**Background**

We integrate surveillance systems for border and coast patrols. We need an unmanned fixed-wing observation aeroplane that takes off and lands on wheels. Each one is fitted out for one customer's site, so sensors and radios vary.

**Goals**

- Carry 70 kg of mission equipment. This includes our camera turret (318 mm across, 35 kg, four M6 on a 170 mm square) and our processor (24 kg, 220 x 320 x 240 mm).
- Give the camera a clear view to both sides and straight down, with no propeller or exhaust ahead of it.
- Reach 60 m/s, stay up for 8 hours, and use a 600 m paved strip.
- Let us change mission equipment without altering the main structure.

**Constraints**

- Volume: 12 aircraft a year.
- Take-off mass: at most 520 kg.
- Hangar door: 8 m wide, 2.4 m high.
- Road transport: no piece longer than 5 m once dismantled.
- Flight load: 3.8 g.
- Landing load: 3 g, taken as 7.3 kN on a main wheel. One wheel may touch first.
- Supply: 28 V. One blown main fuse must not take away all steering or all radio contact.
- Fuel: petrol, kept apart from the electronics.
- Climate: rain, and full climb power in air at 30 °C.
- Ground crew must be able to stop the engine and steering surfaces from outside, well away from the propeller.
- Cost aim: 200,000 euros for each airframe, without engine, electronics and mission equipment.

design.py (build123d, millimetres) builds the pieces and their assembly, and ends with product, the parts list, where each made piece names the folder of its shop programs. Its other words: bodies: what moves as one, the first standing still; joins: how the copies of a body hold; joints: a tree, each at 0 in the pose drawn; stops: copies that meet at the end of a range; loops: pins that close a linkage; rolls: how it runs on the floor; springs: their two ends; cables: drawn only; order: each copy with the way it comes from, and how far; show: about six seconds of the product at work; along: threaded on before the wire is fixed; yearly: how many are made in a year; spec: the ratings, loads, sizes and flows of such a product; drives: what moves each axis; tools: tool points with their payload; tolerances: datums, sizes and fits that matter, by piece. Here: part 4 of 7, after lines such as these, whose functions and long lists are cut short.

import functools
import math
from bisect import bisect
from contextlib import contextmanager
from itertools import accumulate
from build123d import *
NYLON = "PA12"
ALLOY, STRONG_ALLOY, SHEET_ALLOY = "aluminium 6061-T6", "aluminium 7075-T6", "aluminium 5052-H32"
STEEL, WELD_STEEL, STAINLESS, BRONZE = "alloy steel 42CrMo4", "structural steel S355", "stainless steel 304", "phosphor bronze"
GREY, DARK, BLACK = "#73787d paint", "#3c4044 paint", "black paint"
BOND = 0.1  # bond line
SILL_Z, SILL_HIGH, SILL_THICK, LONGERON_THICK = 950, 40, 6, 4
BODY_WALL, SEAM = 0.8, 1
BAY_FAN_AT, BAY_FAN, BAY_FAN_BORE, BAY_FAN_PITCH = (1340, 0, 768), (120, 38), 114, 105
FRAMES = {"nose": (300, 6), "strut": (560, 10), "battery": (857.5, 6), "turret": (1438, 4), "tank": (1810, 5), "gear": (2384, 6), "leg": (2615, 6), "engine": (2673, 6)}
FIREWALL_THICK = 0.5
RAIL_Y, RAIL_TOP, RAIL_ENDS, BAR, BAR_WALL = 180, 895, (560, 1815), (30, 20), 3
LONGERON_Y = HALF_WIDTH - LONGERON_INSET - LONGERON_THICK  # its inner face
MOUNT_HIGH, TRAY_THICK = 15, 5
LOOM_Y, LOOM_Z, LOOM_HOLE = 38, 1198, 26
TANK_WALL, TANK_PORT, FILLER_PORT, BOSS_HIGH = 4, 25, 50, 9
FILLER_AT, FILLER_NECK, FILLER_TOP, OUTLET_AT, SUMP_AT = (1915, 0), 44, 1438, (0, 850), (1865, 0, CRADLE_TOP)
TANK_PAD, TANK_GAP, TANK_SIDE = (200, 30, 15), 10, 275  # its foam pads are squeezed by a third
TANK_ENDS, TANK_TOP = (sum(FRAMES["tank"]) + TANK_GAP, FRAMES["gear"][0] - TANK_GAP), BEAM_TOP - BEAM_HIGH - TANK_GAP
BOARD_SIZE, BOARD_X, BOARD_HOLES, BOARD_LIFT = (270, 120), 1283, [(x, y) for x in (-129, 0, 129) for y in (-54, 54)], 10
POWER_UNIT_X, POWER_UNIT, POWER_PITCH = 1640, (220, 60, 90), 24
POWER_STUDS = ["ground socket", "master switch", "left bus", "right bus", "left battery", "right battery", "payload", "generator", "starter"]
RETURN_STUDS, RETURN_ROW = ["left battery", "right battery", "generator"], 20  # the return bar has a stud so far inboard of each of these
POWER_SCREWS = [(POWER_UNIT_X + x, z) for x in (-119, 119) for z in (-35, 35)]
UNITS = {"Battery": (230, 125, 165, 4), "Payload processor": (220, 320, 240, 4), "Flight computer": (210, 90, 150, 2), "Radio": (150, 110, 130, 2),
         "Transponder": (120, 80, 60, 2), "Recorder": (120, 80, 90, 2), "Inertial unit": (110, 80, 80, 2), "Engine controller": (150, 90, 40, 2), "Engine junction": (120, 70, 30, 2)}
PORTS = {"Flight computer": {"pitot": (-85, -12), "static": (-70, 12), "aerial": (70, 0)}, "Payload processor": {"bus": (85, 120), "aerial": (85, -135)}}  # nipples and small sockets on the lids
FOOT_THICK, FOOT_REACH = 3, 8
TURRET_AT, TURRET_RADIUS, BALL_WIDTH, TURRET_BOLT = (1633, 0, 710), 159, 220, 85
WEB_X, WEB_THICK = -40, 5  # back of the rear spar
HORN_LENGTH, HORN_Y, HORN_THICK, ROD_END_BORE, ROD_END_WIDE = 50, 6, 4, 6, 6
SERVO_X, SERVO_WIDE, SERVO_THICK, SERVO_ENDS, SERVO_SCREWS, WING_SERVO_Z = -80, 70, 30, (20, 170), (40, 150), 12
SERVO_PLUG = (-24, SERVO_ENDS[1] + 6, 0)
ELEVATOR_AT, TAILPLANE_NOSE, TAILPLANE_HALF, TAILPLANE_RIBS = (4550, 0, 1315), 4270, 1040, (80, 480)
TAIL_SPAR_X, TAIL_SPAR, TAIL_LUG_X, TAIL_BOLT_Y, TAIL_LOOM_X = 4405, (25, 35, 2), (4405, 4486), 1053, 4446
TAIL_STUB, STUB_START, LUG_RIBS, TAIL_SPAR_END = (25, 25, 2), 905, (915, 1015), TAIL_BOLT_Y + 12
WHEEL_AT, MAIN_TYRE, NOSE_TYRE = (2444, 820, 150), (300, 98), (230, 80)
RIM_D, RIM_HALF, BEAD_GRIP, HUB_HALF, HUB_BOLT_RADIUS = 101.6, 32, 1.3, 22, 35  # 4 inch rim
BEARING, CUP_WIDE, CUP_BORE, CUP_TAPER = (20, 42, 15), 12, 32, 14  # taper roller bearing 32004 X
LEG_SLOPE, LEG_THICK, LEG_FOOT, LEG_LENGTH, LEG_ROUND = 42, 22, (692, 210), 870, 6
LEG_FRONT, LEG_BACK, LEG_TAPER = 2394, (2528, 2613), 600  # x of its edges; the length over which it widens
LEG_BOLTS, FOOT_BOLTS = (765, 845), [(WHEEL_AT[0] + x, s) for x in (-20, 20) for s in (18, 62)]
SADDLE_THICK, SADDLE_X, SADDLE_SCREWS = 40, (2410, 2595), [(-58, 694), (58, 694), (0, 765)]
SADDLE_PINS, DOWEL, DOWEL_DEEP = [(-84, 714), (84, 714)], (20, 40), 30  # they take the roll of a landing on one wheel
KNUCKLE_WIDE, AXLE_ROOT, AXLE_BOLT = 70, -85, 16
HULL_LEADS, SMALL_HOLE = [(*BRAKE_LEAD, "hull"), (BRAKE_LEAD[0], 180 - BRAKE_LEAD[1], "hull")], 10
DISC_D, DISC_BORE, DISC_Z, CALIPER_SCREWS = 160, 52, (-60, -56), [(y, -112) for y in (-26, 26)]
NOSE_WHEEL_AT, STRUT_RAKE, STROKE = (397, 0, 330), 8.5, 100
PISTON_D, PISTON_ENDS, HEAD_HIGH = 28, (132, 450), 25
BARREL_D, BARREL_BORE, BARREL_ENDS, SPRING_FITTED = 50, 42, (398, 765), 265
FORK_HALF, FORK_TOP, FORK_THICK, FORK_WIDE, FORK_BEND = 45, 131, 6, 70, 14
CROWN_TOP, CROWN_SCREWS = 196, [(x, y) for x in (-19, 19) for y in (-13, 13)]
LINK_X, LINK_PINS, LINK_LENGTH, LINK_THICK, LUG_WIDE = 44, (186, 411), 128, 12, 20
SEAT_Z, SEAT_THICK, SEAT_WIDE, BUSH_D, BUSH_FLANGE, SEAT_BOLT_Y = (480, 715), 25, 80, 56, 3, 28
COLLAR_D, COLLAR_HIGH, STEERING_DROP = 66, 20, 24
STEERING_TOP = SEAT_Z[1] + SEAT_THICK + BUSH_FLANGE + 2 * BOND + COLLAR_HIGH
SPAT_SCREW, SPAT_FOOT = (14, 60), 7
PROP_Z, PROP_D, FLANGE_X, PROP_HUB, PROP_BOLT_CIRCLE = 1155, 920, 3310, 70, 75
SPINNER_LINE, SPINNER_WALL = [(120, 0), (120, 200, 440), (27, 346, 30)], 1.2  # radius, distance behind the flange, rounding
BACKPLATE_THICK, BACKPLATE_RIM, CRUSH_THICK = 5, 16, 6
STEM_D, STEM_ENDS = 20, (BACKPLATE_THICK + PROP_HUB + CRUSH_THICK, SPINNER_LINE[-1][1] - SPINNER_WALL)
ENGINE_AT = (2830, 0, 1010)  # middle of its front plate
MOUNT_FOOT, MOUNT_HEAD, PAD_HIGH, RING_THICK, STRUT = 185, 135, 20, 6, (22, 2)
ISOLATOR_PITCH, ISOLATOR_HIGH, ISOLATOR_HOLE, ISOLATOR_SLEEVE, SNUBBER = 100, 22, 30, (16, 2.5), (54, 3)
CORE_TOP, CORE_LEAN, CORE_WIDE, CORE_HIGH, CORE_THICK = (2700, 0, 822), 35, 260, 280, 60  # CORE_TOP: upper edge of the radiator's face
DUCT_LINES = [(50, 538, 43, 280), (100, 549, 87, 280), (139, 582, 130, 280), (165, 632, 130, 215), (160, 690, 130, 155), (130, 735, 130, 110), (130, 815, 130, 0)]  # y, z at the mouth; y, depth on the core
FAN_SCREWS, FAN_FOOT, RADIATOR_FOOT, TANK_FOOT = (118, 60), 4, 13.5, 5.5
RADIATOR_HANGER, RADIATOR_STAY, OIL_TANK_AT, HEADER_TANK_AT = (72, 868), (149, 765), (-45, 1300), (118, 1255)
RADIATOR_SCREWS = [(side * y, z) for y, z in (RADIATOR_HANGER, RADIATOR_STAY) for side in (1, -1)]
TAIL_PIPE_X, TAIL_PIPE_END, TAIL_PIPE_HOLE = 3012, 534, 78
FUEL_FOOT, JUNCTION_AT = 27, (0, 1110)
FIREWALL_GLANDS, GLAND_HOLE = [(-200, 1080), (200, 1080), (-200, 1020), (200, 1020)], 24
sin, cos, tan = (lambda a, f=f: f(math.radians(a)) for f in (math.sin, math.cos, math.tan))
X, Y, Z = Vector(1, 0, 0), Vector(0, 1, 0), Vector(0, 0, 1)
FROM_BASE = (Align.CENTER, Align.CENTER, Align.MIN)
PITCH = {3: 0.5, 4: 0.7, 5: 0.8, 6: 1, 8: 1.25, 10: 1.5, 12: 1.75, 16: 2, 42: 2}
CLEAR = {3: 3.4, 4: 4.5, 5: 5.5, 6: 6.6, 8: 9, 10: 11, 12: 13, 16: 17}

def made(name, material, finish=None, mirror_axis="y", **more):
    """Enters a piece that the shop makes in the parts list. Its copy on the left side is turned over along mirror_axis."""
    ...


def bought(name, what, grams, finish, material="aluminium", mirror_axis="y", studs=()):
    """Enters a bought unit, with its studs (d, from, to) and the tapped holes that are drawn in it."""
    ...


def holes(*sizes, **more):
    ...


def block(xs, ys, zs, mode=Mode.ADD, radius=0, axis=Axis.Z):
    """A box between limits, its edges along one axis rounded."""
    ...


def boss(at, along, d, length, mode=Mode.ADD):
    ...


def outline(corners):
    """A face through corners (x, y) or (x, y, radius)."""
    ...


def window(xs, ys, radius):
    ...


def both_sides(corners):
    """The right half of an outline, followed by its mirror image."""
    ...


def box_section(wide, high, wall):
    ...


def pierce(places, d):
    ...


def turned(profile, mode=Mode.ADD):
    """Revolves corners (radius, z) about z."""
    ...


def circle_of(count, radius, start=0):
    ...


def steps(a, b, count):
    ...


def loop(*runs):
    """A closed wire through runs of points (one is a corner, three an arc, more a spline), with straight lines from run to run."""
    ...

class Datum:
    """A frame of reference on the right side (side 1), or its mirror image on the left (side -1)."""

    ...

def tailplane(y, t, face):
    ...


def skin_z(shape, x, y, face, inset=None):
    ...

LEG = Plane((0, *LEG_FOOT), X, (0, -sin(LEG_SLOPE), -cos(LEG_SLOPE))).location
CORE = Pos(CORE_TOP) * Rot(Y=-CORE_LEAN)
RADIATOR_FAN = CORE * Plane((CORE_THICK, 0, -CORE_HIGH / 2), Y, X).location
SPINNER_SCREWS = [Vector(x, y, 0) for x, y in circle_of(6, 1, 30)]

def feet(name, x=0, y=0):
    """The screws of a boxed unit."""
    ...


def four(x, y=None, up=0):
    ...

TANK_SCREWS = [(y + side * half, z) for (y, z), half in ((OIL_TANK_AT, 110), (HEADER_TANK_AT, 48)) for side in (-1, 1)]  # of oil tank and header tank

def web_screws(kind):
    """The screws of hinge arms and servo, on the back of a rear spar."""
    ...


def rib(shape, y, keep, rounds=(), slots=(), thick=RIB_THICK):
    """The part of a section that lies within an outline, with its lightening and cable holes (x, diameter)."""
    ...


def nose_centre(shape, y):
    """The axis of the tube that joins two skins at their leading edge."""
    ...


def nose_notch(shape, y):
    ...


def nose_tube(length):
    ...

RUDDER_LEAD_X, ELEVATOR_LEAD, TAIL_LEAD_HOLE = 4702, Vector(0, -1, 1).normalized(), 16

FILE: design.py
def tail_tube(tube, start):
    with BuildPart() as spar:
        with BuildSketch(Plane.XZ.offset(-TAIL_SPAR_END)):
            box_section(*tube)
        extrude(amount=TAIL_SPAR_END - start)
        holes([(0, y, -tube[1] / 2) for y in (TAIL_BOLT_Y, -TAIL_BOLT_Y) if y > start], Z, CLEAR[8], tube[2] + 1)
    return spar.part


@made("Tailplane spar", ALLOY)
def make_tailplane_spar():
    return tail_tube(TAIL_SPAR, -TAIL_SPAR_END)


@made("Stub spar", ALLOY, mirror_axis="x")
def make_stub_spar():
    """Takes the rear lug, which holds the tailplane's incidence."""
    return tail_tube(TAIL_STUB, STUB_START)


TAIL_NOSE_HALF = TAILPLANE_HALF - 15


@made("Tailplane nose tube", ALLOY)
def make_tailplane_nose_tube():
    return nose_tube(2 * TAIL_NOSE_HALF)


@made("Tailplane web", ALLOY)
def make_tailplane_web():
    half = skin_z(tailplane, WEB_X, 0, 1)
    with BuildPart() as web:
        with BuildSketch():
            Rectangle(2 * TAILPLANE_HALF, 2 * half)
            pierce(both_sides([(p.Y, 0) for p in web_screws("elevator")]), CLEAR[5])
            pierce([(0, 0)], SMALL_HOLE)
        extrude(amount=WEB_THICK / 2, both=True)
    return web.part


def tail_rib(lead_x, tubes):
    slots = [Pos(X=x - ELEVATOR_AT[0]) * window((-wide / 2 - BOND, wide / 2 + BOND), (-high / 2 - BOND, high / 2 + BOND), 0) for x, (wide, high, _) in zip(TAIL_LUG_X, tubes)]
    return rib(tailplane, 0, window((nose_centre(tailplane, 0).X + 2, WEB_X - WEB_THICK), (-50, 50), 0), [(lead_x, 22), (-182, 30), (-220, 28)], [*slots, nose_notch(tailplane, 0)])


@made("Tailplane rib", ALLOY, mirror_axis="z")
def make_tailplane_rib():
    return tail_rib(SERVO_X - 10, [TAIL_SPAR])


@made("Lug rib", ALLOY, mirror_axis="z")
def make_lug_rib():
    """Two of these tie a stub spar to the spar and the web."""
    return tail_rib(TAIL_LOOM_X - ELEVATOR_AT[0], [TAIL_SPAR, TAIL_STUB])


# ======== Main gear
def leg_seat(s):
    """y and z of the underside of a leg, so far up from its foot."""
    p = Datum(LEG).point(0, s, LEG_THICK / 2)
    return p.Y, p.Z


SEAT_DOWN = Vector(-sin(LEG_SLOPE), -cos(LEG_SLOPE))


@made("Main leg", STRONG_ALLOY, GREY, "z")
def make_main_leg():
    with BuildPart() as leg:
        extrude(outline([(LEG_FRONT + 8, 0, 12), (LEG_BACK[0], 0, 30), (LEG_BACK[1], LEG_TAPER, 400), (LEG_BACK[1], LEG_LENGTH, 10), (LEG_FRONT, LEG_LENGTH, 10), (LEG_FRONT, LEG_TAPER, 400)]), LEG_THICK / 2, both=True)
        fillet(leg.edges().group_by(Axis.Z)[0] + leg.edges().group_by(Axis.Z)[-1], LEG_ROUND)
        holes([(x, s, LEG_THICK / 2) for x in SADDLE_X for s in LEG_BOLTS], -Z, CLEAR[12], LEG_THICK)
        holes([(x, s, LEG_THICK / 2) for x, s in FOOT_BOLTS], -Z, CLEAR[8], LEG_THICK)
    return leg.part


@made("Gear saddle", ALLOY)
def make_gear_saddle():
    with BuildPart() as saddle:
        extrude(outline(both_sides([(110, 672, 5), leg_seat(LEG_BOLTS[0] - 24), leg_seat(LEG_LENGTH)])), SADDLE_THICK / 2, both=True)
        boss((0, 715, -SADDLE_THICK), Z, 52, 2 * SADDLE_THICK, Mode.SUBTRACT)
        holes([(y, z, SADDLE_THICK / 2) for y, z in SADDLE_SCREWS], -Z, 10, SADDLE_THICK, "tap")
        holes([(y, z, SADDLE_THICK / 2) for y, z in SADDLE_PINS], -Z, DOWEL[0], SADDLE_THICK, "ream")
        for side in (1, -1):
            holes([(side * y, z, 0) for y, z in map(leg_seat, LEG_BOLTS)], (side * SEAT_DOWN.X, SEAT_DOWN.Y, 0), 12, 23, "tap", blind=True)
    return saddle.part


@made("Knuckle", STRONG_ALLOY, GREY, "z")
def make_knuckle():
    face, axle = WHEEL_AT[1] + AXLE_ROOT, WHEEL_AT[2]
    heel = Vector(leg_seat(80)) + SEAT_DOWN * 28
    with BuildPart() as knuckle:
        extrude(outline([leg_seat(80), (*leg_seat(-22), 12), (face, leg_seat(-22)[1]), (face, axle - 34), (face - 50, axle - 34, 20), (heel.X, heel.Y, 8)]), KNUCKLE_WIDE / 2, both=True)
        holes([(*leg_seat(s), x - WHEEL_AT[0]) for x, s in FOOT_BOLTS], SEAT_DOWN, 8, 17, "tap", blind=True)
        holes([(face, axle + v, u) for u, v in four(AXLE_BOLT)], -X, 8, 14, "tap", blind=True)
        holes([(face, axle, 0)], -X, 20, 6, blind=True)
        for side in (1, -1):
            holes([(WHEEL_AT[1] + z, axle + y, side * KNUCKLE_WIDE / 2) for y, z in CALIPER_SCREWS], Z * -side, 6, 12, "tap", blind=True)
    return knuckle.part


JOURNAL, SHOULDER = BEARING[0] / 2 - 0.005, 13


def axle_end(z):
    """The M16 end of an axle, whose nut bears at z."""
    return [(JOURNAL, z - 5), (JOURNAL - 0.6, z - 4.4), (6.5, z - 4.4), (6.5, z - 0.4), (8, z - 0.4), (8, z + 21), (6.5, z + 22.5), (0, z + 22.5)]


def stud(d, start, end):
    return [{"male": True, "d": d, "pitch": PITCH[d], "from": [0, 0, start], "to": [0, 0, end]}]


@made("Main axle", STEEL, "blackened steel", threads=stud(16, HUB_HALF, HUB_HALF + 22))
def make_main_axle():
    with BuildPart() as axle:
        turned([(0, AXLE_ROOT - 5), (9.4, AXLE_ROOT - 5), (9.9, AXLE_ROOT - 4.5), (9.9, AXLE_ROOT), (31, AXLE_ROOT), (31, AXLE_ROOT + 7), (SHOULDER, AXLE_ROOT + 7, 2), (SHOULDER, -HUB_HALF), (JOURNAL, -HUB_HALF), *axle_end(HUB_HALF)])
        holes([(x, y, AXLE_ROOT) for x, y in four(AXLE_BOLT)], Z, CLEAR[8], 7)
    return axle.part


@made("Wheel half", ALLOY, "anodised aluminium")
def make_wheel_half():
    seat, floor = BEARING[1] / 2 - 0.01, HUB_HALF - BEARING[2]  # seat of the cup of a 32004 X bearing
    with BuildPart() as half:
        turned([(18, 0), (RIM_D / 2 - 1, 0), (RIM_D / 2, 1), (RIM_D / 2, RIM_HALF), (59, RIM_HALF), (59, RIM_HALF + 3), (58, RIM_HALF + 4), (49, RIM_HALF + 4), (44, HUB_HALF),
                (seat + 0.5, HUB_HALF), (seat, HUB_HALF - 0.5), (seat, floor), (18, floor)])
        holes([(x, y, HUB_HALF) for x, y in circle_of(3, HUB_BOLT_RADIUS)], -Z, CLEAR[6], HUB_HALF)
        holes([(-HUB_BOLT_RADIUS, 0, HUB_HALF)], -Z, 16, HUB_HALF)  # way of the tube's angled valve, which is left out
        holes([(-RIM_D / 2, 0, 9)], X, 10, RIM_D / 2 - HUB_BOLT_RADIUS - 3)
    return half.part


def sleeve(outside, inside, length):
    with BuildPart() as tube:
        turned([(inside / 2, 0), (outside / 2, 0), (outside / 2, length), (inside / 2, length)])
    return tube.part


@made("Bearing spacer", ALLOY)
def make_bearing_spacer():
    return sleeve(2 * SHOULDER, BEARING[0] + 0.2, 2 * (HUB_HALF - BEARING[2]))


@made("Fork spacer", ALLOY)
def make_fork_spacer():
    return sleeve(2 * SHOULDER, BEARING[0] + 0.2, FORK_HALF - HUB_HALF)


@made("Disc carrier", ALLOY, "anodised aluminium")
def make_disc_carrier():
    """It centres in the wheel's dish, and the disc on its pilot."""
    pilot, length = DISC_BORE / 2 - 0.1, -DISC_Z[1] - HUB_HALF
    with BuildPart() as carrier:
        turned([(23, -3), (pilot - 0.5, -3), (pilot, -2.5), (pilot, 0), (43.9, 0), (43.9, length), (23, length)])
        holes([(x, y, 0) for x, y in circle_of(3, HUB_BOLT_RADIUS)], Z, CLEAR[6], length)
    return carrier.part


@made("Brake disc", "stainless steel 420")
def make_brake_disc():
    with BuildPart() as disc:
        with BuildSketch():
            Circle(DISC_D / 2)
            Circle(DISC_BORE / 2, mode=Mode.SUBTRACT)
            pierce(circle_of(3, HUB_BOLT_RADIUS), CLEAR[6])
            pierce(circle_of(12, 71) + circle_of(12, 59, 15), 6)
        extrude(amount=DISC_Z[1] - DISC_Z[0])
    return disc.part


# ======== Nose gear
COLLAR_SCREWS, ARM_SCREWS = (Y, -Y), (Vector(-1, 1).normalized(), Vector(-1, -1).normalized())
ARM_SCREW_Z, SPRING_SEATS = STEERING_TOP - 12, (PISTON_ENDS[1] + HEAD_HIGH, PISTON_ENDS[1] + HEAD_HIGH + SPRING_FITTED)
SIDE_SCREW_X, VALVE_Z = (-30, 20), BARREL_ENDS[1] + 3
# The barrel holds 120 ml of oil under 90 ml of nitrogen at 8 bar, both filled through the cap: with the spring, 4100 N at the end of the stroke.
# Its three seals lie between the oil and all screw holes
SEAL_Z, GLAND_SEAL_Z, CAP_SEAL_Z = LINK_PINS[1] + 12, LINK_PINS[1] + 30, SPRING_SEATS[1] + 4
SEAL_CORD, SEAL_GROOVE, BARREL_SEAL = 2.5, 3.4, 38
RELIEF, RELIEF_CONE, RELIEF_ENDS = 0.8, 1.5, (LINK_PINS[1] + 5, ARM_SCREW_Z - 3.5)  # both mouths are wider, so that the seals pass the cross holes untouched


def seal_groove(rim, floor, z):
    return [(radius, z + side * SEAL_GROOVE / 2) for radius, side in ((rim, -1), (floor, -1), (floor, 1), (rim, 1))]


@made("Strut barrel", STRONG_ALLOY, "anodised aluminium")
def make_strut_barrel():
    (bottom, top), r, flange = BARREL_ENDS, BARREL_D / 2 - 0.07, SEAT_Z[0] - BUSH_FLANGE - BOND
    (low, high), bore, mouth = RELIEF_ENDS, BARREL_BORE / 2, BARREL_BORE / 2 + RELIEF
    with BuildPart() as barrel:
        turned([(bore, low + RELIEF_CONE), (mouth, low), (mouth, bottom + 0.5), (mouth + 0.5, bottom), (r - 0.6, bottom), (r, bottom + 0.6), (r, flange - 6), (29, flange - 6), (29, flange), (r, flange),
                (r, top - 0.6), (r - 0.6, top), (mouth + 0.5, top), (mouth, top - 0.5), (mouth, high), (bore, high - RELIEF_CONE)])
        for outs, z in ((COLLAR_SCREWS, LINK_PINS[1]), (ARM_SCREWS, ARM_SCREW_Z)):
            for out in outs:
                holes([out * r + Z * z], -out, 6.1, 6)
    return barrel.part


@made("Strut piston", STEEL, "chrome", threads=stud(16, PISTON_ENDS[1] + 4, PISTON_ENDS[1] + 24))
def make_strut_piston():
    (bottom, top), r = PISTON_ENDS, PISTON_D / 2 - 0.04
    with BuildPart() as piston:
        turned([(0, bottom), (r - 1, bottom), (r, bottom + 2), (r, top - 2), (r - 1, top), (6.5, top), (6.5, top + 4), (8, top + 4), (8, top + 22.5), (6.5, top + 24), (0, top + 24)])
        holes([(0, r, LINK_PINS[0])], -Y, 8.1, PISTON_D)
    return piston.part


@made("Piston head", BRONZE, threads=[{"male": False, "d": 16, "pitch": PITCH[16], "from": [0, 0, PISTON_ENDS[1]], "to": [0, 0, SPRING_SEATS[0]]}])
def make_piston_head():
    """Guides the piston. Its two holes meter the oil, and take a pin spanner."""
    bottom, top, r = PISTON_ENDS[1], SPRING_SEATS[0], BARREL_BORE / 2 - 0.12
    with BuildPart() as head:
        turned([(0, bottom), (r - 1, bottom), (r, bottom + 1), (r, top - 1), (r - 1, top), (0, top)])
        holes([(0, 0, top)], -Z, 16, HEAD_HIGH, "tap")
        holes([(x, 0, top) for x in (-13, 13)], -Z, 4, HEAD_HIGH)
    return head.part


@made("Strut gland", BRONZE)
def make_strut_gland():
    bottom, top, r, bore = BARREL_ENDS[0], PISTON_ENDS[1], BARREL_BORE / 2 - 0.1, PISTON_D / 2
    with BuildPart() as gland:
        turned([(bore + 0.5, bottom), (r + RELIEF, bottom), (r + RELIEF, RELIEF_ENDS[0] - RELIEF_CONE), (r, RELIEF_ENDS[0]), *seal_groove(r, BARREL_SEAL / 2, GLAND_SEAL_Z), (r, top - 1), (r - 1, top),
                (bore, top), *seal_groove(bore, bore + 2.1, SEAL_Z)[::-1], (bore, bottom + 0.5)])
        for out in COLLAR_SCREWS:
            holes([out * (r + RELIEF) + Z * LINK_PINS[1]], -out, 6, 9, "tap")
    return gland.part


@made("Strut cap", ALLOY)
def make_strut_cap():
    """Seats the spring; its stem guides the spring and ends the stroke. Oil and gas enter through it."""
    seat, top, r = SPRING_SEATS[1], BARREL_ENDS[1], BARREL_BORE / 2 - 0.1
    with BuildPart() as cap:
        turned([(0, SPRING_SEATS[0] + STROKE), (12, SPRING_SEATS[0] + STROKE), (13, SPRING_SEATS[0] + STROKE + 1), (13, seat), (r - 0.5, seat), (r, seat + 0.5), *seal_groove(r, BARREL_SEAL / 2, CAP_SEAL_Z),
                (r, RELIEF_ENDS[1] - 1), (r + RELIEF, RELIEF_ENDS[1] + 0.2), (r + RELIEF, top), (24.5, top), (24.5, VALVE_Z), (0, VALVE_Z)])
        for out in ARM_SCREWS:
            holes([out * (r + RELIEF) + Z * ARM_SCREW_Z], -out, 6, 11, "tap", blind=True)
        holes([Z * VALVE_Z], -Z, 8, 10, "tap", blind=True)
        holes([Z * VALVE_Z], -Z, 4, VALVE_Z - seat + 10, blind=True)
        holes([(0, 13, seat - 6)], -Y, 3, 26)
    return cap.part


SPRING = {"wire": 6, "outer": 40, "active_coils": 21, "free_length": 272}  # 16 N/mm: it holds the nose up even without gas


@made("Strut spring", "spring steel")
def make_strut_spring():
    return sleeve(SPRING["outer"], SPRING["outer"] - 2 * SPRING["wire"], SPRING_FITTED)


@made("Steering bush", BRONZE)
def make_steering_bush():
    bore, r = BARREL_D / 2, BUSH_D / 2 + 0.04
    with BuildPart() as bush:
        turned([(bore + 0.5, -BUSH_FLANGE), (32, -BUSH_FLANGE), (32, 0), (r, 0), (r, SEAT_THICK - 2), (r - 0.5, SEAT_THICK - 1), (bore, SEAT_THICK - 1), (bore, 0.5 - BUSH_FLANGE)])
    return bush.part


def seat_back(z):
    """How far the strut frame lies behind the middle of a seat."""
    return (FRAMES["strut"][0] - NOSE_WHEEL_AT[0]) / cos(STRUT_RAKE) - (z + SEAT_THICK / 2) * tan(STRUT_RAKE)


def steering_seat(z):
    back, half, aft = seat_back(z), SEAT_WIDE / 2, Vector(cos(STRUT_RAKE), 0, sin(STRUT_RAKE))
    with BuildPart() as seat:
        block((-half, back + 10), (-half, half), (-SEAT_THICK / 2, SEAT_THICK / 2))
        split(bisect_by=Plane((back, 0, 0), z_dir=aft), keep=Keep.BOTTOM)
        boss((0, 0, -SEAT_THICK), Z, BUSH_D, 2 * SEAT_THICK, Mode.SUBTRACT)
        holes([(back, y, 0) for y in (-SEAT_BOLT_Y, SEAT_BOLT_Y)], -aft, 8, 17, "tap", blind=True)
        holes([(x, half, 0) for x in SIDE_SCREW_X], -Y, 5, 9, "tap", blind=True)
    return seat.part


@made("Lower seat", ALLOY)
def make_lower_seat():
    return steering_seat(SEAT_Z[0])


@made("Upper seat", ALLOY)
def make_upper_seat():
    return steering_seat(SEAT_Z[1])


SIDE_SCREWS = [(x, z + SEAT_THICK / 2) for z in SEAT_Z for x in SIDE_SCREW_X]


@made("Steering plate", ALLOY)
def make_steering_plate():
    with BuildPart() as plate:
        with BuildSketch():
            add(window((-SEAT_WIDE / 2, 32), (SEAT_Z[0], SEAT_Z[1] + SEAT_THICK), 5))
            pierce(SIDE_SCREWS + [(0, STEERING_TOP + HORN_Y - STEERING_DROP - y) for y in SERVO_SCREWS], CLEAR[5])
            pierce([(-4, SEAT_Z[0] + 68)], 44)
        extrude(amount=WEB_THICK / 2, both=True)
    return plate.part

@made("Steering arm", STRONG_ALLOY, "anodised aluminium")
def make_steering_arm():
    with BuildPart() as arm:
        with BuildSketch(Plane.XY.offset(STEERING_TOP)) as plan:
            Circle(COLLAR_D / 2)
            add(window((-HORN_LENGTH - 8, 0), (-9, 9), 8))
            fillet(plan.vertices().filter_by(lambda v: -COLLAR_D / 2 < v.X < 0), 9)
        extrude(amount=-HORN_THICK)
        boss((0, 0, STEERING_TOP), -Z, COLLAR_D, COLLAR_HIGH)
        boss((0, 0, STEERING_TOP), -Z, BARREL_D, COLLAR_HIGH, Mode.SUBTRACT)
        holes([(-HORN_LENGTH, 0, STEERING_TOP)], -Z, ROD_END_BORE, HORN_THICK, "ream")
        for out in ARM_SCREWS:
            holes([out * COLLAR_D / 2 + Z * ARM_SCREW_Z], -out, 6.1, 10)
    return arm.part


@made("Scissor collar", ALLOY, "anodised aluminium")
def make_scissor_collar():
    z = LINK_PINS[1]
    with BuildPart() as collar:
        with BuildSketch(Plane.XY.offset(z)) as plan:
            Circle(COLLAR_D / 2)
            add(window((-48, LINK_X + 8), (-LUG_WIDE / 2, LUG_WIDE / 2), 2))
            fillet(plan.vertices().filter_by(lambda v: 5 < abs(v.Y) and abs(v.X) < COLLAR_D / 2), 4.5)
            Circle(BARREL_D / 2, mode=Mode.SUBTRACT)
        extrude(amount=COLLAR_HIGH / 2, both=True)
        holes([(LINK_X, LUG_WIDE / 2, z)], -Y, 6.1, LUG_WIDE, "ream")
        for out in COLLAR_SCREWS:
            holes([out * COLLAR_D / 2 + Z * z], -out, 6.1, 10)
    return collar.part


@made("Scissor link", ALLOY, DARK)
def make_scissor_link():
    gap, ear, end = LUG_WIDE / 2 + 0.2, 19.8, LINK_LENGTH + 6
    with BuildPart() as link:
        extrude(outline([(-6, gap), (17, gap, 3.5), (17, -gap, 3.5), (-6, -gap), (-6, -ear), (30, -ear, 30), (end - 34, 0.2, 30), (end, 0.2), (end, 7.8), (end - 22, 7.8, 30), (30, ear, 30), (-6, ear)]), LINK_THICK / 2, both=True)
        boss((40, 0, -LINK_THICK), Z, 16, 2 * LINK_THICK, Mode.SUBTRACT)
        holes([(0, ear, 0)], -Y, 6.1, 2 * ear, "ream")
        holes([(LINK_LENGTH, 7.8, 0)], -Y, 6.1, 8, "ream")
    return link.part


@made("Fork crown", ALLOY, "anodised aluminium")
def make_fork_crown():
    body = window((-28, 28), (-22, 22), 6)
    with BuildPart() as crown:
        with BuildSketch(Plane.XY.offset(CROWN_TOP)) as plan:
            add(body)
            add(window((-50, LINK_X + 8), (-LUG_WIDE / 2, LUG_WIDE / 2), 2))
            fillet(plan.vertices().filter_by(lambda v: abs(v.Y) < 11 and abs(v.X) < 30), 4.5)
        extrude(amount=-COLLAR_HIGH)
        extrude(Pos(Z=FORK_TOP) * body, CROWN_TOP - FORK_TOP)
        boss((0, 0, FORK_TOP), Z, PISTON_D, CROWN_TOP, Mode.SUBTRACT)
        holes([(LINK_X, LUG_WIDE / 2, LINK_PINS[0])], -Y, 6.1, LUG_WIDE, "ream")
        holes([(-41, LUG_WIDE / 2, LINK_PINS[0])], -Y, 8.1, LUG_WIDE)  # tow bar
        holes([(0, 22, LINK_PINS[0])], -Y, 8.1, 44)
        holes([(x, y, FORK_TOP) for x, y in CROWN_SCREWS], Z, 6, 14, "tap", blind=True)
    return crown.part


@made("Nose fork", WELD_STEEL, GREY)
def make_nose_fork():
    outer, low = FORK_HALF + FORK_THICK, -22
    with BuildPart() as fork:
        extrude(Plane.YZ * outline(both_sides([(FORK_HALF, FORK_TOP - FORK_THICK, FORK_BEND), (FORK_HALF, low), (outer, low), (outer, FORK_TOP, FORK_BEND + FORK_THICK)])), FORK_WIDE / 2, both=True)
        holes([(0, outer, 0)], -Y, BEARING[0] + 0.1, 2 * outer)
        holes([(x, y, FORK_TOP) for x, y in CROWN_SCREWS], -Z, CLEAR[6], FORK_THICK)
        for side in (1, -1):
            holes([(aft * SPAT_SCREW[0], side * outer, SPAT_SCREW[1]) for aft in (1, -1)], Y * -side, 5, FORK_THICK, "tap")
    return fork.part


@made("Nose axle", STEEL, "blackened steel", threads=stud(16, FORK_HALF + FORK_THICK + 3, FORK_HALF + FORK_THICK + 25))
def make_nose_axle():
    outer = FORK_HALF + FORK_THICK
    with BuildPart() as axle:
        turned([(0, -outer - 10), (14, -outer - 10), (15, -outer - 9), (15, -outer), (JOURNAL, -outer), *axle_end(outer + 3)])
        holes([(15, 0, -outer - 5)], -X, 5, 30)  # tommy bar
    return axle.part


# ======== Engine mount and propeller hub
PAD_X = sum(FRAMES["engine"]) + FIREWALL_THICK
RING_X = ENGINE_AT[0] - SNUBBER[1] - ISOLATOR_HIGH - RING_THICK
STRUT_RUN = Vector(RING_X - PAD_X - PAD_HIGH, (MOUNT_HEAD - MOUNT_FOOT) * math.sqrt(2))
STRUT_LEAN = math.degrees(math.atan2(-STRUT_RUN.Y, STRUT_RUN.X))


@made("Mount foot", WELD_STEEL, BLACK)
def make_mount_foot():
    with BuildPart() as foot:
        turned([(0, 0), (19, 0), (20, 1), (20, PAD_HIGH - 1), (19, PAD_HIGH), (0, PAD_HIGH)])
        holes([(0, 0, 0)], Z, 10, PAD_HIGH, "tap")
    return foot.part


@made("Mount strut", WELD_STEEL, BLACK)
def make_mount_strut():
    (d, wall), ends = STRUT, Vector(cos(STRUT_LEAN), sin(STRUT_LEAN))
    with BuildPart() as strut:
        boss((-d, 0, 0), X, d, STRUT_RUN.length + 2 * d)
        boss((-d, 0, 0), X, d - 2 * wall, STRUT_RUN.length + 2 * d, Mode.SUBTRACT)
        split(bisect_by=Plane((0, 0, 0), z_dir=ends), keep=Keep.TOP)
        split(bisect_by=Plane((STRUT_RUN.length, 0, 0), z_dir=ends), keep=Keep.BOTTOM)
    return strut.part


@made("Mount ring", WELD_STEEL, BLACK)
def make_mount_ring():
    corners = [corner for k in range(4) for corner in ((*circle_of(4, 118)[k], 90), (*circle_of(4, 216, 38.5)[k], 14), (*circle_of(4, 216, 51.5)[k], 14))]
    with BuildPart() as ring:
        with BuildSketch():
            add(outline(corners))
            Circle(80, mode=Mode.SUBTRACT)
            pierce(four(ISOLATOR_PITCH), ISOLATOR_HOLE)
            pierce(four(MOUNT_HEAD), 5)  # vents
        extrude(amount=RING_THICK)
    return ring.part


@made("Isolator sleeve", STAINLESS)
def make_isolator_sleeve():
    """The engine's bolt is tightened on it, so that it sets the squeeze of two cushions."""
    d, wall = ISOLATOR_SLEEVE
    return sleeve(d, d - 2 * wall, 2 * ISOLATOR_HIGH + RING_THICK)


@made("Snubber washer", STAINLESS)
def make_snubber_washer():
    """Wider than the ring's hole: the engine stays captive without any rubber."""
    return sleeve(SNUBBER[0], 10.5, SNUBBER[1])


PROP_BOLTS = circle_of(6, PROP_BOLT_CIRCLE / 2)  # propeller flange, six M8 on 75


@made("Spinner backplate", ALLOY)
def make_spinner_backplate():
    radius = SPINNER_LINE[0][0] - SPINNER_WALL - 0.1  # the blades' slots part the spinner's rim, and its screws draw the halves on to this
    with BuildPart() as plate:
        turned([(12.55, 0), (radius, 0), (radius, BACKPLATE_RIM - 1), (radius - 1, BACKPLATE_RIM), (radius - 7, BACKPLATE_RIM), (radius - 7, BACKPLATE_THICK), (12.55, BACKPLATE_THICK)])
        holes([(x, y, 0) for x, y in PROP_BOLTS], Z, 8.4, BACKPLATE_THICK)
        for out in SPINNER_SCREWS:
            holes([out * radius + Z * BACKPLATE_RIM * 0.65], -out, 4, 7.5, "tap")
    return plate.part


@made("Crush plate", ALLOY)
def make_crush_plate():
    with BuildPart() as plate:
        with BuildSketch():
            Circle(54)
            pierce([(0, 0), *PROP_BOLTS], 8.4)
        extrude(amount=CRUSH_THICK)
    return plate.part


@made("Spinner stem", ALLOY)
def make_spinner_stem():
    """Stands on the crush plate and steadies the spinner's tip."""
    foot, tip = STEM_ENDS
    with BuildPart() as stem:
        boss(Z * foot, Z, STEM_D, tip - foot)
        holes([Z * foot], Z, 8, 16, "tap", blind=True)
        holes([Z * tip], -Z, 6, 15, "tap", blind=True)
    return stem.part


# ======== Bought units
ENGINE = "rotary aero engine 48 kW, liquid-cooled, with 1.5:1 reduction gearbox, ignition and two speed pickups"
GENERATOR_AT, STARTER_AT, THROTTLE_AT, EXHAUST_AT = Vector(3045, 68, 1216), Vector(3045, -78, 1196), Vector(2871, -130, 1060), Vector(2942, 0, 870)
ACCESSORY_EARS = {"Generator": [(-50, 50), (50, -50)], "Starter": [(-35, -35), (35, 35)]}
THROTTLE_SCREWS = [(2930, -115, THROTTLE_AT.Z + v) for v in (-22, 22)]


@bought("Engine", ENGINE, 38000, "cast aluminium")
def make_engine():
    x, _, z = ENGINE_AT
    with BuildPart() as engine:
        half = ISOLATOR_PITCH + 20
        block((x, x + 16), (-half, half), (z - half, z + half), radius=20, axis=Axis.X)  # mounting plate
        for y, v in four(ISOLATOR_PITCH, up=z):
            boss((x, y, v), X, 26, 28)
        block((x + 16, x + 215), (-100, 100), (z - 122, z + 122), radius=80, axis=Axis.X)  # end housings
        block((x + 70, x + 155), (-112, 112), (z - 138, z + 138), radius=60, axis=Axis.X)  # rotor housing
        for rib_x in (x + 165, x + 182, x + 199):
            block((rib_x, rib_x + 5), (-109, 109), (z - 132, z + 132), radius=80, axis=Axis.X)
        boss((x + 215, 0, z), X, 230, 65)  # flywheel housing
        block((x + 215, x + 231), (-128, 132), (z + 40, z + 272), radius=14, axis=Axis.X)  # accessory pad
        block((x + 280, x + 365), (-92, 92), (z - 85, PROP_Z + 95), radius=85, axis=Axis.X)  # gearbox
        add(Solid.make_cone(78, 42, 95, Plane((x + 365, 0, PROP_Z), z_dir=X)))
        boss((FLANGE_X - 80, 0, PROP_Z), X, 40.1, 70, Mode.SUBTRACT)
        boss((THROTTLE_AT.X, -90, THROTTLE_AT.Z), -Y, 46, 85)  # throttle body
        boss(THROTTLE_AT + X * 12, X, 6.1, 14, Mode.SUBTRACT)
        block((EXHAUST_AT.X - 28, EXHAUST_AT.X + 28), (-92, 92), (EXHAUST_AT.Z, EXHAUST_AT.Z + 40), radius=10)
        for height in (-28, 28):  # spark plugs
            boss((x + 112, 110, z + height), Y, 20, 22)
            boss((x + 112, 110, z + height), Y, 11, 55)
        for side in (1, -1):  # coolant stubs
            boss((x + 42, side * 60, z - 82), Y * side, 24, 62)
        holes([(x, y, v) for y, v in four(ISOLATOR_PITCH, up=z)], X, 10, 28, "tap")
        holes([at + Vector(0, *ear) for at, name in ((GENERATOR_AT, "Generator"), (STARTER_AT, "Starter")) for ear in ACCESSORY_EARS[name]], X, 8, 15, "tap")
        holes([EXHAUST_AT + Y * y for y in (-78, 78)], Z, 8, 15, "tap")
        holes([Vector(p) + Y * 3 for p in THROTTLE_SCREWS], Y, 4, 10, "tap")
    return engine.part


@bought("Propeller shaft", ENGINE, 2000, "steel", "steel")
def make_propeller_shaft():
    with BuildPart() as shaft:
        turned([(0, -79.8), (20, -79.8), (20, -12), (52, -12), (52, 0), (12.5, 0), (12.5, 19), (11.5, 20), (0, 20)])
        holes([(x, y, 0) for x, y in PROP_BOLTS], -Z, 8, 12, "tap")
    return shaft.part


@bought("Propeller", "two-blade carbon pusher propeller 920 x 1000, hub 6 x M8 on 75", 3000, "#d8d8d8 paint", "carbon fibre")
def make_propeller():
    middle = BACKPLATE_THICK + PROP_HUB / 2 + 3
    rows = [(40, 54, 32, 50), (122, 62, 28, 48), (210, 100, 19, 37), (300, 104, 13, 28), (390, 80, 9, 22), (PROP_D / 2, 36, 4, 19)]  # radius, chord, thickness, blade angle

    def blade_section(radius, chord, thick, angle):
        centre, along, out = Vector(radius, 0, middle), Vector(0, cos(angle), -sin(angle)) * (chord / 2), Vector(0, sin(angle), cos(angle)) * thick
        return loop([centre - along, centre - out * 0.7, centre + along], [centre + along, centre + out * 0.3, centre - along])
    with BuildPart() as propeller:
        boss((0, 0, BACKPLATE_THICK), Z, 112, PROP_HUB)
        blade = Solid.make_loft([blade_section(*row) for row in rows])
        add([blade, blade.rotate(Axis.Z, 180)])
        holes([(0, 0, BACKPLATE_THICK)], Z, 25.1, PROP_HUB)
        holes([(x, y, BACKPLATE_THICK) for x, y in PROP_BOLTS], Z, 8.2, PROP_HUB)
    return propeller.part


def accessory(name, d, length):
    with BuildPart() as machine:
        boss((0, 0, 0), -X, d, length - 14)
        boss((0, 0, 0), -X, d - 16, length)
        for y, z in ACCESSORY_EARS[name]:
            boss((0, y * 0.92, z * 0.92), -X, 28, 8)
        holes([(0, y, z) for y, z in ACCESSORY_EARS[name]], -X, CLEAR[8], 8)
    return machine.part


@bought("Generator", "engine-driven generator 28 V 2 kW with regulator", 5500, "black paint")
def make_generator():
    return accessory("Generator", 120, 140)


@bought("Starter", "starter motor 24 V 0.9 kW with solenoid", 2800, "black paint", "steel")
def make_starter():
    return accessory("Starter", 76, 160)


@bought("Air filter", "air filter 120 x 50 with 46 mm rubber neck", 400, "#a03028 paint", "rubber")
def make_air_filter():
    with BuildPart() as unit:
        turned([(22.3, 0), (29, 0), (29, 14), (60, 18), (60, 52), (54, 56), (0, 56), (0, 20), (22.3, 20)])
    return unit.part


@bought("Silencer", "stainless silencer 130 x 230 with flange and tail pipe, all in 10 mm of microporous lagging under a bright steel jacket", 4400, "stainless steel", "stainless steel")
def make_silencer():
    """Its tail pipe leaves the cowl downward, outside the propeller's disc."""
    x, _, z = EXHAUST_AT
    axis = z - 75
    with BuildPart() as unit:
        block((x - 26, x + 26), (-90, 90), (z - 8, z), radius=12)
        boss(EXHAUST_AT, -Z, 48, 14)
        boss(EXHAUST_AT - Z * 12, -Z, 64, 98)
        boss((x, 0, axis), X, 58, 40)
        boss((x + 34, 0, axis), X, 150, 250)
        boss((TAIL_PIPE_X, 0, axis), -Z, 58, axis - TAIL_PIPE_END - 20)
        boss((TAIL_PIPE_X, 0, TAIL_PIPE_END), Z, 42, 30)
        boss((TAIL_PIPE_X, 0, TAIL_PIPE_END), Z, 39, 150, Mode.SUBTRACT)
        holes([EXHAUST_AT + Y * y for y in (-78, 78)], -Z, CLEAR[8], 8)
    return unit.part


@bought("Radiator", "aluminium radiator 260 x 280 x 60, filled", 6200, "aluminium")
def make_radiator():
    """In the climb 0.87 kg/s of air at 30 C take 36 kW from coolant at 105 C."""
    half, (hanger_y, hanger_z), (stay_y, stay_z), fan = CORE_WIDE / 2, RADIATOR_HANGER, RADIATOR_STAY, Datum(RADIATOR_FAN)
    with BuildPart() as core:
        block((0, CORE_THICK), (-half, half), (-CORE_HIGH, 0), radius=3, axis=Axis.X)
        add([Solid.make_box(CORE_THICK + 2, 216, 6, Plane((-1, -108, z))) for z in range(5 - CORE_HIGH, -10, 12)], mode=Mode.SUBTRACT)
    with BuildPart() as unit:
        add(core.part.moved(CORE))
        for side in (1, -1):
            ys, zs = (side * hanger_y - 10, side * hanger_y + 10), (stay_z - 12, stay_z + 12)
            block((PAD_X, PAD_X + 48), ys, (CORE_TOP[2] + 4, CORE_TOP[2] + 16))
            block((PAD_X, PAD_X + RADIATOR_FOOT), ys, (CORE_TOP[2] + 4, hanger_z + 11))
            block((PAD_X + 76, PAD_X + 106), (side * (half - 2), side * (half + 7)), zs)
            block((PAD_X, PAD_X + 106), (side * (half + 1), side * (half + 7)), zs)
            block((PAD_X, PAD_X + RADIATOR_FOOT), (side * (half + 1), side * (stay_y + 12)), zs)
        holes([(PAD_X, y, z) for y, z in RADIATOR_SCREWS], X, CLEAR[6], 15)
        holes([fan.point(*p, 0) for p in four(*FAN_SCREWS)], fan.way(-Z), 5, 10, "tap")
    return unit.part


def fan_wheel(bore, hub, high):
    boss((0, 0, 4), Z, hub, high - 4)
    add([Solid.make_box(bore / 2 + 1, 24, 2, Plane((0, -12, -1))).moved(Rot(Z=angle) * Pos(Z=18) * Rot(X=40)) for angle in steps(0, 360, 7)[1:]])


@bought("Radiator fan", "radiator fan 225 mm, 28 V 160 W, 1400 m3/h, with thermostat", 1300, "black plastic", "PA6-GF30")
def make_radiator_fan():
    """It draws 20 kW off the core on the ground."""
    with BuildPart() as unit:
        boss((0, 0, 0), Z, 233, 36)
        for x, y in four(*FAN_SCREWS):
            block((0.8 * x, x + math.copysign(9, x)), (y - 10, y + 10), (0, FAN_FOOT), radius=4)
        boss((0, 0, 0), Z, 225, 36, Mode.SUBTRACT)
        fan_wheel(225, 90, 58)
        holes([(*p, FAN_FOOT) for p in four(*FAN_SCREWS)], -Z, CLEAR[5], FAN_FOOT)
    return unit.part


@bought("Bay fan", "sealed fan 120 x 38, 28 V 20 W, 300 m3/h", 390, "black plastic", "PBT-GF30")
def make_bay_fan():
    side, high = BAY_FAN
    with BuildPart() as unit:
        block((-side / 2, side / 2), (-side / 2, side / 2), (0, high), radius=6)
        boss((0, 0, 0), Z, BAY_FAN_BORE, high, Mode.SUBTRACT)
        fan_wheel(BAY_FAN_BORE, 50, high)
        holes([(*p, high) for p in four(BAY_FAN_PITCH / 2)], -Z, CLEAR[4], high)
    return unit.part


@bought("Header tank", "coolant header tank 0.6 l with 1.2 bar pressure cap, half filled", 650, "aluminium")
def make_header_tank():
    """The highest point of the cooling circuit, where it is filled and bled."""
    y, z = HEADER_TANK_AT
    with BuildPart() as unit:
        block((PAD_X, PAD_X + TANK_FOOT), (y - 58, y + 58), (z - 14, z + 14), radius=8, axis=Axis.X)
        block((PAD_X + 3, PAD_X + 103), (y - 34, y + 34), (z - 20, z + 70), radius=12)
        boss((PAD_X + 55, y, z + 70), Z, 32, 10)
        boss((PAD_X + 55, y, z + 80), Z, 44, 8)
        holes([(PAD_X, *p) for p in TANK_SCREWS[2:]], X, CLEAR[6], 7)
    return unit.part


@made("Radiator duct", NYLON, BLACK)
def make_radiator_duct():
    """Fills the chin inlet, and with the firewall leads its air to the whole face of the core."""
    mouth, face = outline(both_sides([line[:2] for line in DUCT_LINES])), both_sides([line[2:] for line in DUCT_LINES])

    def passage(wall):
        rim = mouth.outer_wire().offset_2d(-wall, Kind.INTERSECTION) if wall else mouth.outer_wire()
        front = [Vector(PAD_X + SEAM, v.X, v.Y) for corner in both_sides([line[:2] for line in DUCT_LINES]) for v in [rim.vertices().sort_by_distance((*corner, 0))[0]]]
        back = [Datum(CORE).point(0, y * (1 - 2 * wall / CORE_WIDE), -wall - depth * (1 - 2 * wall / CORE_HIGH)) for y, depth in face]
        return Solid.make_loft([Wire.make_polygon(front), Wire.make_polygon(back)], True)
    with BuildPart() as duct:
        add(passage(0))
        add(passage(3), mode=Mode.SUBTRACT)
    return duct.part


@bought("Oil tank", "oil tank 1.5 l with metering pump, filled", 2000, "aluminium")
def make_oil_tank():
    y, z = OIL_TANK_AT
    with BuildPart() as unit:
        block((PAD_X, PAD_X + TANK_FOOT), (y - 122, y + 122), (z - 16, z + 16), radius=8, axis=Axis.X)
        block((PAD_X + 3, PAD_X + 108), (y - 92, y + 92), (z - 48, z + 48), radius=24, axis=Axis.Y)
        boss((PAD_X + 55, y, z + 46), Z, 38, 20)
        holes([(PAD_X, *p) for p in TANK_SCREWS[:2]], X, CLEAR[6], 7)
    return unit.part


THROTTLE = "throttle servo 28 V 1 A, 2 N m, with position sensor"


@bought("Throttle servo", THROTTLE, 220, "black paint")
def make_throttle_servo():
    x, y, z = THROTTLE_AT
    with BuildPart() as case:
        block((x + 34, x + 94), (y - 16, -112), (z - 14, z + 14), radius=3, axis=Axis.Y)
        block((x + 50, x + 68), (-115, -112), (z - 28, z + 28))
        boss((x + 34, y, z), X, 6.1, 10, Mode.SUBTRACT)
        holes(THROTTLE_SCREWS, Y, CLEAR[4], 3)
    return case.part


@bought("Throttle shaft", THROTTLE, 20, "steel", "steel")
def make_throttle_shaft():
    with BuildPart() as shaft:
        boss(THROTTLE_AT + X * 13, X, 6, 30.8)
        boss(THROTTLE_AT + X * 25, X, 16, 8.8)
    return shaft.part


def fuel_unit(d, length):
    with BuildPart() as unit:
        block((-2 * FUEL_FOOT - 8, 2 * FUEL_FOOT + 8), (-FUEL_FOOT - 8, FUEL_FOOT + 8), (0, FOOT_THICK), radius=8)
        boss((-length / 2, 0, d / 2 + 1), X, d, length)
        boss((-length / 2 - 14, 0, 21), X, 9, length + 28)
        holes([(-side * 2 * FUEL_FOOT, side * FUEL_FOOT, FOOT_THICK) for side in (1, -1)], -Z, CLEAR[5], FOOT_THICK)
    return unit.part


@bought("Fuel pump", "petrol pump 28 V 2 A 3 bar with bypass valve", 600, "zinc steel", "steel")
def make_fuel_pump():
    return fuel_unit(42, 84)


@bought("Fuel filter", "petrol filter 10 micron", 250, "aluminium")
def make_fuel_filter():
    return fuel_unit(44, 70)


@bought("Fuel valve", "petrol shut-off solenoid valve 28 V 0.4 A", 350, "brass", "brass")
def make_fuel_valve():
    return fuel_unit(38, 56)


def weld_boss(port, thread):
    with BuildPart() as unit:
        turned([(0, -TANK_WALL), (port / 2 - 0.05, -TANK_WALL), (port / 2 - 0.05, 0), (port / 2 + 7, 0), (port / 2 + 7, BOSS_HIGH), (0, BOSS_HIGH)])
        holes([Z * BOSS_HIGH], -Z, thread, BOSS_HIGH + TANK_WALL, "tap")
    return unit.part


@bought("Filler boss", "spin-weld tank boss M42 x 2", 20, "white plastic", "HDPE")
def make_filler_boss():
    return weld_boss(FILLER_PORT, 42)


@bought("Tank boss", "spin-weld tank boss M16", 10, "white plastic", "HDPE")
def make_tank_boss():
    return weld_boss(TANK_PORT, 16)


@bought("Filler", "filler neck M42 x 2 with seal, cap, two vent nipples and fuel level probe 28 V", 480, "aluminium", studs=[(42, (0, 0, 0), (0, 0, -12))])
def make_filler():
    """Its cap lies outside the skin; the probe's lead earths it."""
    top, r = FILLER_TOP - TANK_TOP - BOSS_HIGH, FILLER_NECK / 2
    with BuildPart() as unit:
        turned([(18, -12), (21, -12), (21, 0), (30, 0), (30, 6), (r, 6), (r, top - 7), (r - 1, top - 6.5), (r, top - 6), (r, top - 2), (r - 2, top), (0, top), (0, top - 12), (18, top - 12)])
        boss((15, 0, 0), -Z, 8, 370)
        block((-14, 14), (-2, 2), (top - 3, top), Mode.SUBTRACT)
    return unit.part


TANK_STUD = [(16, (0, 0, 0), (0, 0, -12))]


@bought("Tank outlet", "tank outlet M16 with seal and weighted pick-up", 85, "brass", "brass", studs=TANK_STUD)
def make_tank_outlet():
    with BuildPart() as unit:
        extrude(outline(circle_of(6, 13)), 12)
        boss(Z * -12, Z, 16, 12)
        boss(Z * 12, Z, 9, 20)
        boss(Z * -12, Z, 6, 44, Mode.SUBTRACT)
    return unit.part


@bought("Sump banjo", "banjo union M16 with seals, for 6 mm hose", 50, "brass", "brass", studs=TANK_STUD)
def make_sump_banjo():
    with BuildPart() as unit:
        turned([(3, -12), (8, -12), (8, 0), (12, 0), (12, 12), (0, 12), (0, 8), (3, 8)])
        extrude(Pos(Z=12) * outline(circle_of(6, 11)), 5)
    return unit.part


def grommet(hole, bore, rim, high):
    with BuildPart() as unit:
        turned([(bore / 2, -7), (hole / 2 - 0.2, -7), (hole * 0.515, -6), (hole * 0.515, 0), (rim / 2, 0), (rim / 2, high), (bore / 2, high)])
    return unit.part


@bought("Grommet", "firewall grommet 24 x 18", 6, "black rubber", "silicone")
def make_grommet():
    return grommet(GLAND_HOLE, 18, 32, 3)


@bought("Loom grommet", "rubber grommet 26 x 22", 4, "black rubber", "rubber")
def make_loom_grommet():
    return grommet(LOOM_HOLE, 22, 32, 3)


@bought("Small grommet", "rubber grommet 10 x 6", 1, "black rubber", "rubber")
def make_small_grommet():
    return grommet(SMALL_HOLE, 6.2, 14, 2)


@bought("Filler grommet", "NBR grommet 50 x 44", 8, "black rubber", "rubber NBR")
def make_filler_grommet():
    return grommet(FILLER_PORT, FILLER_NECK - 0.6, 60, 2)


@bought("Tank pad", "self-adhesive nitrile foam strip 200 x 30 x 15", 14, "black rubber", "foam")
def make_tank_pad():
    with BuildPart() as pad:
        Box(*TANK_PAD, align=FROM_BASE)
    return pad.part


@bought("Tail grommet", "rubber grommet 16 x 14", 1, "black rubber", "rubber")
def make_tail_grommet():
    return grommet(TAIL_LEAD_HOLE, 14, 19, 1)


def bobbin(d, high, thread, stud_length):
    with BuildPart() as unit:
        turned([(0, -stud_length), (thread / 2, -stud_length), (thread / 2, 0), (d / 2, 0), (d / 2, 2), (0.42 * d, high / 2), (d / 2, high - 2), (d / 2, high), (0, high)])
        holes([(0, 0, high)], -Z, thread, 0.6 * high, "tap")
    return unit.part


@bought("Engine isolator", "engine mount cushion 50 x 23, silicone, 2 kN in compression", 50, "black rubber", "silicone")
def make_engine_isolator():
    """One lies on each side of the mount ring, so that both ways the load presses on rubber."""
    bore, collar, high = ISOLATOR_SLEEVE[0] / 2 - 0.1, ISOLATOR_HOLE / 2 + 0.3, ISOLATOR_HIGH + 1
    with BuildPart() as cushion:
        turned([(bore, BOND - RING_THICK / 2), (collar, BOND - RING_THICK / 2), (collar, 0), (25, 0), (25, high - 6), (23, high), (bore, high)])
    return cushion.part


@bought("Tray mount", "anti-vibration mount 25 x 15, M5 male and female", 22, "black rubber", "steel", studs=[(5, (0, 0, 0), (0, 0, -8))])
def make_tray_mount():
    return bobbin(25, MOUNT_HIGH, 5, 8)


@bought("Board spacer", "hexagon spacer M3 x 10, male and female", 2, "brass", "brass", studs=[(3, (0, 0, 0), (0, 0, -6))])
def make_board_spacer():
    with BuildPart() as unit:
        with BuildSketch():
            RegularPolygon(2.75, 6, major_radius=False)
        extrude(amount=BOARD_LIFT)
        boss((0, 0, 0), -Z, 3, 6)
        holes([(0, 0, BOARD_LIFT)], -Z, 3, 8, "tap")
    return unit.part


@made("Power board", "FR4", "green")
def make_power_board():
    with BuildPart() as board:
        with BuildSketch():
            Rectangle(*BOARD_SIZE)
            pierce(BOARD_HOLES, 3.2)
        extrude(amount=1.6)
    return board.part


SOCKET_HIGH, SOCKET_PITCH = 16, 22


def boxed(name, fins=True):
    """A case on a foot plate, with two circular sockets on its lid."""
    length, width, high, _ = UNITS[name]
    with BuildPart() as unit:
        block((-length / 2 - 15, length / 2 + 15), (-width / 2, width / 2), (0, FOOT_THICK), radius=6)
        block((-length / 2, length / 2), (-width / 2, width / 2), (0, high), radius=6)
        if fins:
            add([Solid.make_box(5, 4, high - 20, Plane((x, y - 2, 10))) for x in range(15 - length // 2, length // 2 - 15, 14) for y in (-width / 2, width / 2)], mode=Mode.SUBTRACT)
        for x in (-SOCKET_PITCH, SOCKET_PITCH):
            block((x - 15, x + 15), (-15, 15), (high, high + 3), radius=3)
            boss((x, 0, high), Z, 24, SOCKET_HIGH)
        for x, y in PORTS.get(name, {}).values():
            boss((x, y, high), Z, 9, SOCKET_HIGH)
        holes([(x, y, FOOT_THICK) for x, y in feet(name)], -Z, CLEAR[5], FOOT_THICK)
    return unit.part


@bought("Battery", "LiFePO4 aircraft battery 26 V 30 Ah with protection, thermistor and 80 A breaker", 8500, "#2d4f7c plastic")
def make_battery():
    return boxed("Battery", fins=False)


def power_stud(name):
    return Vector(POWER_UNIT_X + (POWER_STUDS.index(name) - len(POWER_STUDS) // 2) * POWER_PITCH, POWER_UNIT[1] / 2 - LONGERON_Y, SILL_Z + POWER_UNIT[2] / 2 + SOCKET_HIGH)


@bought("Power unit", "aircraft master control unit 28 V: two latching 200 A battery contactors, 300 A starter contactor, ground power relay, bus diodes, feeder fuses and return bar", 1900, "anodised aluminium")
def make_power_unit():
    (length, deep, high), x, y = POWER_UNIT, POWER_UNIT_X, -LONGERON_Y
    with BuildPart() as unit:
        for half, reach_in in ((length / 2 + 18, FOOT_THICK), (length / 2, deep)):
            block((x - half, x + half), (y, y + reach_in), (SILL_Z - high / 2, SILL_Z + high / 2), radius=4, axis=Axis.Y)
        block((x - length, x + length), (y, y + 2.2), (SILL_Z - 16, SILL_Z - 4), Mode.SUBTRACT)  # it bridges the rivets
        for name in POWER_STUDS:
            boss(power_stud(name), -Z, 18, SOCKET_HIGH)
        for name in RETURN_STUDS:
            boss(power_stud(name) + Y * RETURN_ROW, -Z, 14, SOCKET_HIGH)
        holes([(u, y, SILL_Z + z) for u, z in POWER_SCREWS], Y, CLEAR[5], FOOT_THICK)
    return unit.part


@bought("Payload processor", "payload processor, video encoder and data link 28 V 300 W", 24000, BLACK)
def make_payload_processor():
    return boxed("Payload processor")


@bought("Flight computer", "flight computer with air data, GNSS, two supply inputs and two servo buses 28 V 40 W", 3800, BLACK)
def make_flight_computer():
    return boxed("Flight computer")


@bought("Radio", "command radio 28 V 80 W", 3200, "#55603f paint")
def make_radio():
    return boxed("Radio")


@bought("Transponder", "mode S transponder 28 V 20 W", 900, BLACK)
def make_transponder():
    return boxed("Transponder")


@bought("Recorder", "flight recorder 28 V 10 W", 1600, "#d8641c paint")
def make_recorder():
    return boxed("Recorder")


@bought("Inertial unit", "inertial navigation unit 28 V 15 W", 1400, "anodised aluminium")
def make_inertial_unit():
    return boxed("Inertial unit")


@bought("Engine controller", "engine control unit with ignition drivers, two supply inputs and two buses 28 V 3 A", 800, "aluminium")
def make_engine_controller():
    return boxed("Engine controller")


@bought("Engine junction", "potted junction of the engine's leads, petrol-proof, with two sealed sockets and no electronics", 300, "black plastic", "PBT-GF30")
def make_engine_junction():
    return boxed("Engine junction", fins=False)


TURRET = "stabilised day and thermal camera turret 318 mm, 28 V 200 W, direct-drive pan and tilt motors with encoders and slip ring"
TURRET_TOP = RAIL_TOP + MOUNT_HIGH - TURRET_AT[2]


@bought("Turret base", TURRET, 7000, DARK)
def make_turret_base():
    with BuildPart() as base:
        turned([(60.05, 168.3), (150, 168.3), (150, TURRET_TOP), (20, TURRET_TOP), (20, TURRET_TOP + 17), (0, TURRET_TOP + 17), (0, 184.3), (60.05, 184.3)])
        holes([(x, y, TURRET_TOP) for x, y in four(TURRET_BOLT)], -Z, 6, 14, "tap")
    return base.part


@bought("Turret yoke", TURRET, 9000, DARK)
def make_turret_yoke():
    half = BALL_WIDTH / 2 + 1
    with BuildPart() as yoke:
        revolve(Face(loop([Vector(0, 0, -TURRET_RADIUS), Vector(sin(45), 0, -cos(45)) * TURRET_RADIUS, Vector(TURRET_RADIUS, 0, 0)],
                          *([Vector(r, 0, z)] for r, z in ((TURRET_RADIUS, 168), (60, 168), (60, 184), (0, 184))))), Axis.Z)
        block((-200, 200), (-half, half), (-200, 52), Mode.SUBTRACT)
        boss((0, -half, 0), Y, 2 * TURRET_RADIUS + 2, 2 * half, Mode.SUBTRACT)
        for side in (1, -1):  # seam and screws of the trunnion covers
            add(sleeve(124, 121, 30).moved(Plane((0, side * 144, 0), z_dir=Y * side).location), mode=Mode.SUBTRACT)
            holes([(x, side * TURRET_RADIUS, z) for x, z in circle_of(8, 92, 22.5)], Y * -side, 8, 34)
        boss((0, -half - 14, 0), Y, 50.1, 2 * half + 28, Mode.SUBTRACT)
    return yoke.part


@bought("Turret ball", TURRET, 19000, DARK)
def make_turret_ball():
    with BuildPart() as ball:
        Sphere(TURRET_RADIUS, rotation=(90, 0, 0))
        block((-200, 200), (-BALL_WIDTH / 2, BALL_WIDTH / 2), (-200, 200), Mode.INTERSECT)
        boss((0, -BALL_WIDTH / 2 - 14.8, 0), Y, 50, BALL_WIDTH + 29.6)
        for y, z, d in ((-42, -8, 96), (52, 8, 66), (44, -58, 36), (0, -80, 24)):  # thermal, zoom, wide-angle and range-finder windows
            boss((-112, y, z), -X, d, 60, Mode.SUBTRACT)
    return ball.part


def servo_case():
    (front, back), half = SERVO_ENDS, SERVO_WIDE / 2
    with BuildPart() as case:
        block((-half, half), (front, back), (-SERVO_THICK / 2, SERVO_THICK / 2), radius=4, axis=Axis.Y)
        for y in (front + 48, back - 40):  # seams of gear head, motor and electronics
            for side in (1, -1):
                block((-half, half), (y, y + 1), (side * (SERVO_THICK / 2 - 0.6), side * SERVO_THICK), Mode.SUBTRACT)
        boss(SERVO_PLUG, -Y, 14, 6)
        boss((0, front, 0), Y, 12.1, 12, Mode.SUBTRACT)
        holes([(half, y, 0) for y in SERVO_SCREWS], -X, 5, 13, "tap")
    return case.part

def servo_output(drop=0):
    with BuildPart() as output:
        extrude(Plane.XZ.offset(-HORN_Y) * outline([(11, 10, 9), (-11, 10, 9), (-7, -HORN_LENGTH - 7, 6), (7, -HORN_LENGTH - 7, 6)]), -HORN_THICK)
        boss((0, HORN_Y + 1, 0), Y, 18, SERVO_ENDS[0] + drop - HORN_Y - 1.2)
        boss((0, HORN_Y + 1, 0), Y, 12, SERVO_ENDS[0] + drop - HORN_Y + 10.8)
        holes([(0, HORN_Y, -HORN_LENGTH)], Y, ROD_END_BORE, HORN_THICK, "ream")
    return output.part


# Brushless motor, steel gears, ball-bearing output, absolute encoder. Rated and peak N m, degrees a second, brake
SERVOS = {"Flap": ("flap servo actuator 28 V 3 A, 400:1, 35 N m, with brake and arm", 35, 60, 15, True),
          "Surface": ("flight control servo actuator 28 V 4 A, 250:1, 20 N m, with arm", 20, 35, 100, False),
          "Steering": ("steering servo actuator 28 V 4 A, 330:1, 30 N m, with long shaft and arm", 30, 45, 60, False)}


@bought("Flap servo", SERVOS["Flap"][0], 1050, "black paint", mirror_axis="z")
def make_flap_servo():
    return servo_case()


@bought("Flap servo arm", SERVOS["Flap"][0], 60, "anodised aluminium", mirror_axis="x")
def make_flap_servo_arm():
    return servo_output()


@bought("Surface servo", SERVOS["Surface"][0], 900, "black paint", mirror_axis="z")
def make_surface_servo():
    return servo_case()


@bought("Surface servo arm", SERVOS["Surface"][0], 60, "anodised aluminium", mirror_axis="x")
def make_surface_servo_arm():
    return servo_output()


@bought("Steering servo", SERVOS["Steering"][0], 950, "black paint", mirror_axis="z")
def make_steering_servo():
    return servo_case()


@bought("Steering servo arm", SERVOS["Steering"][0], 60, "anodised aluminium", mirror_axis="x")
def make_steering_servo_arm():
    return servo_output(STEERING_DROP)
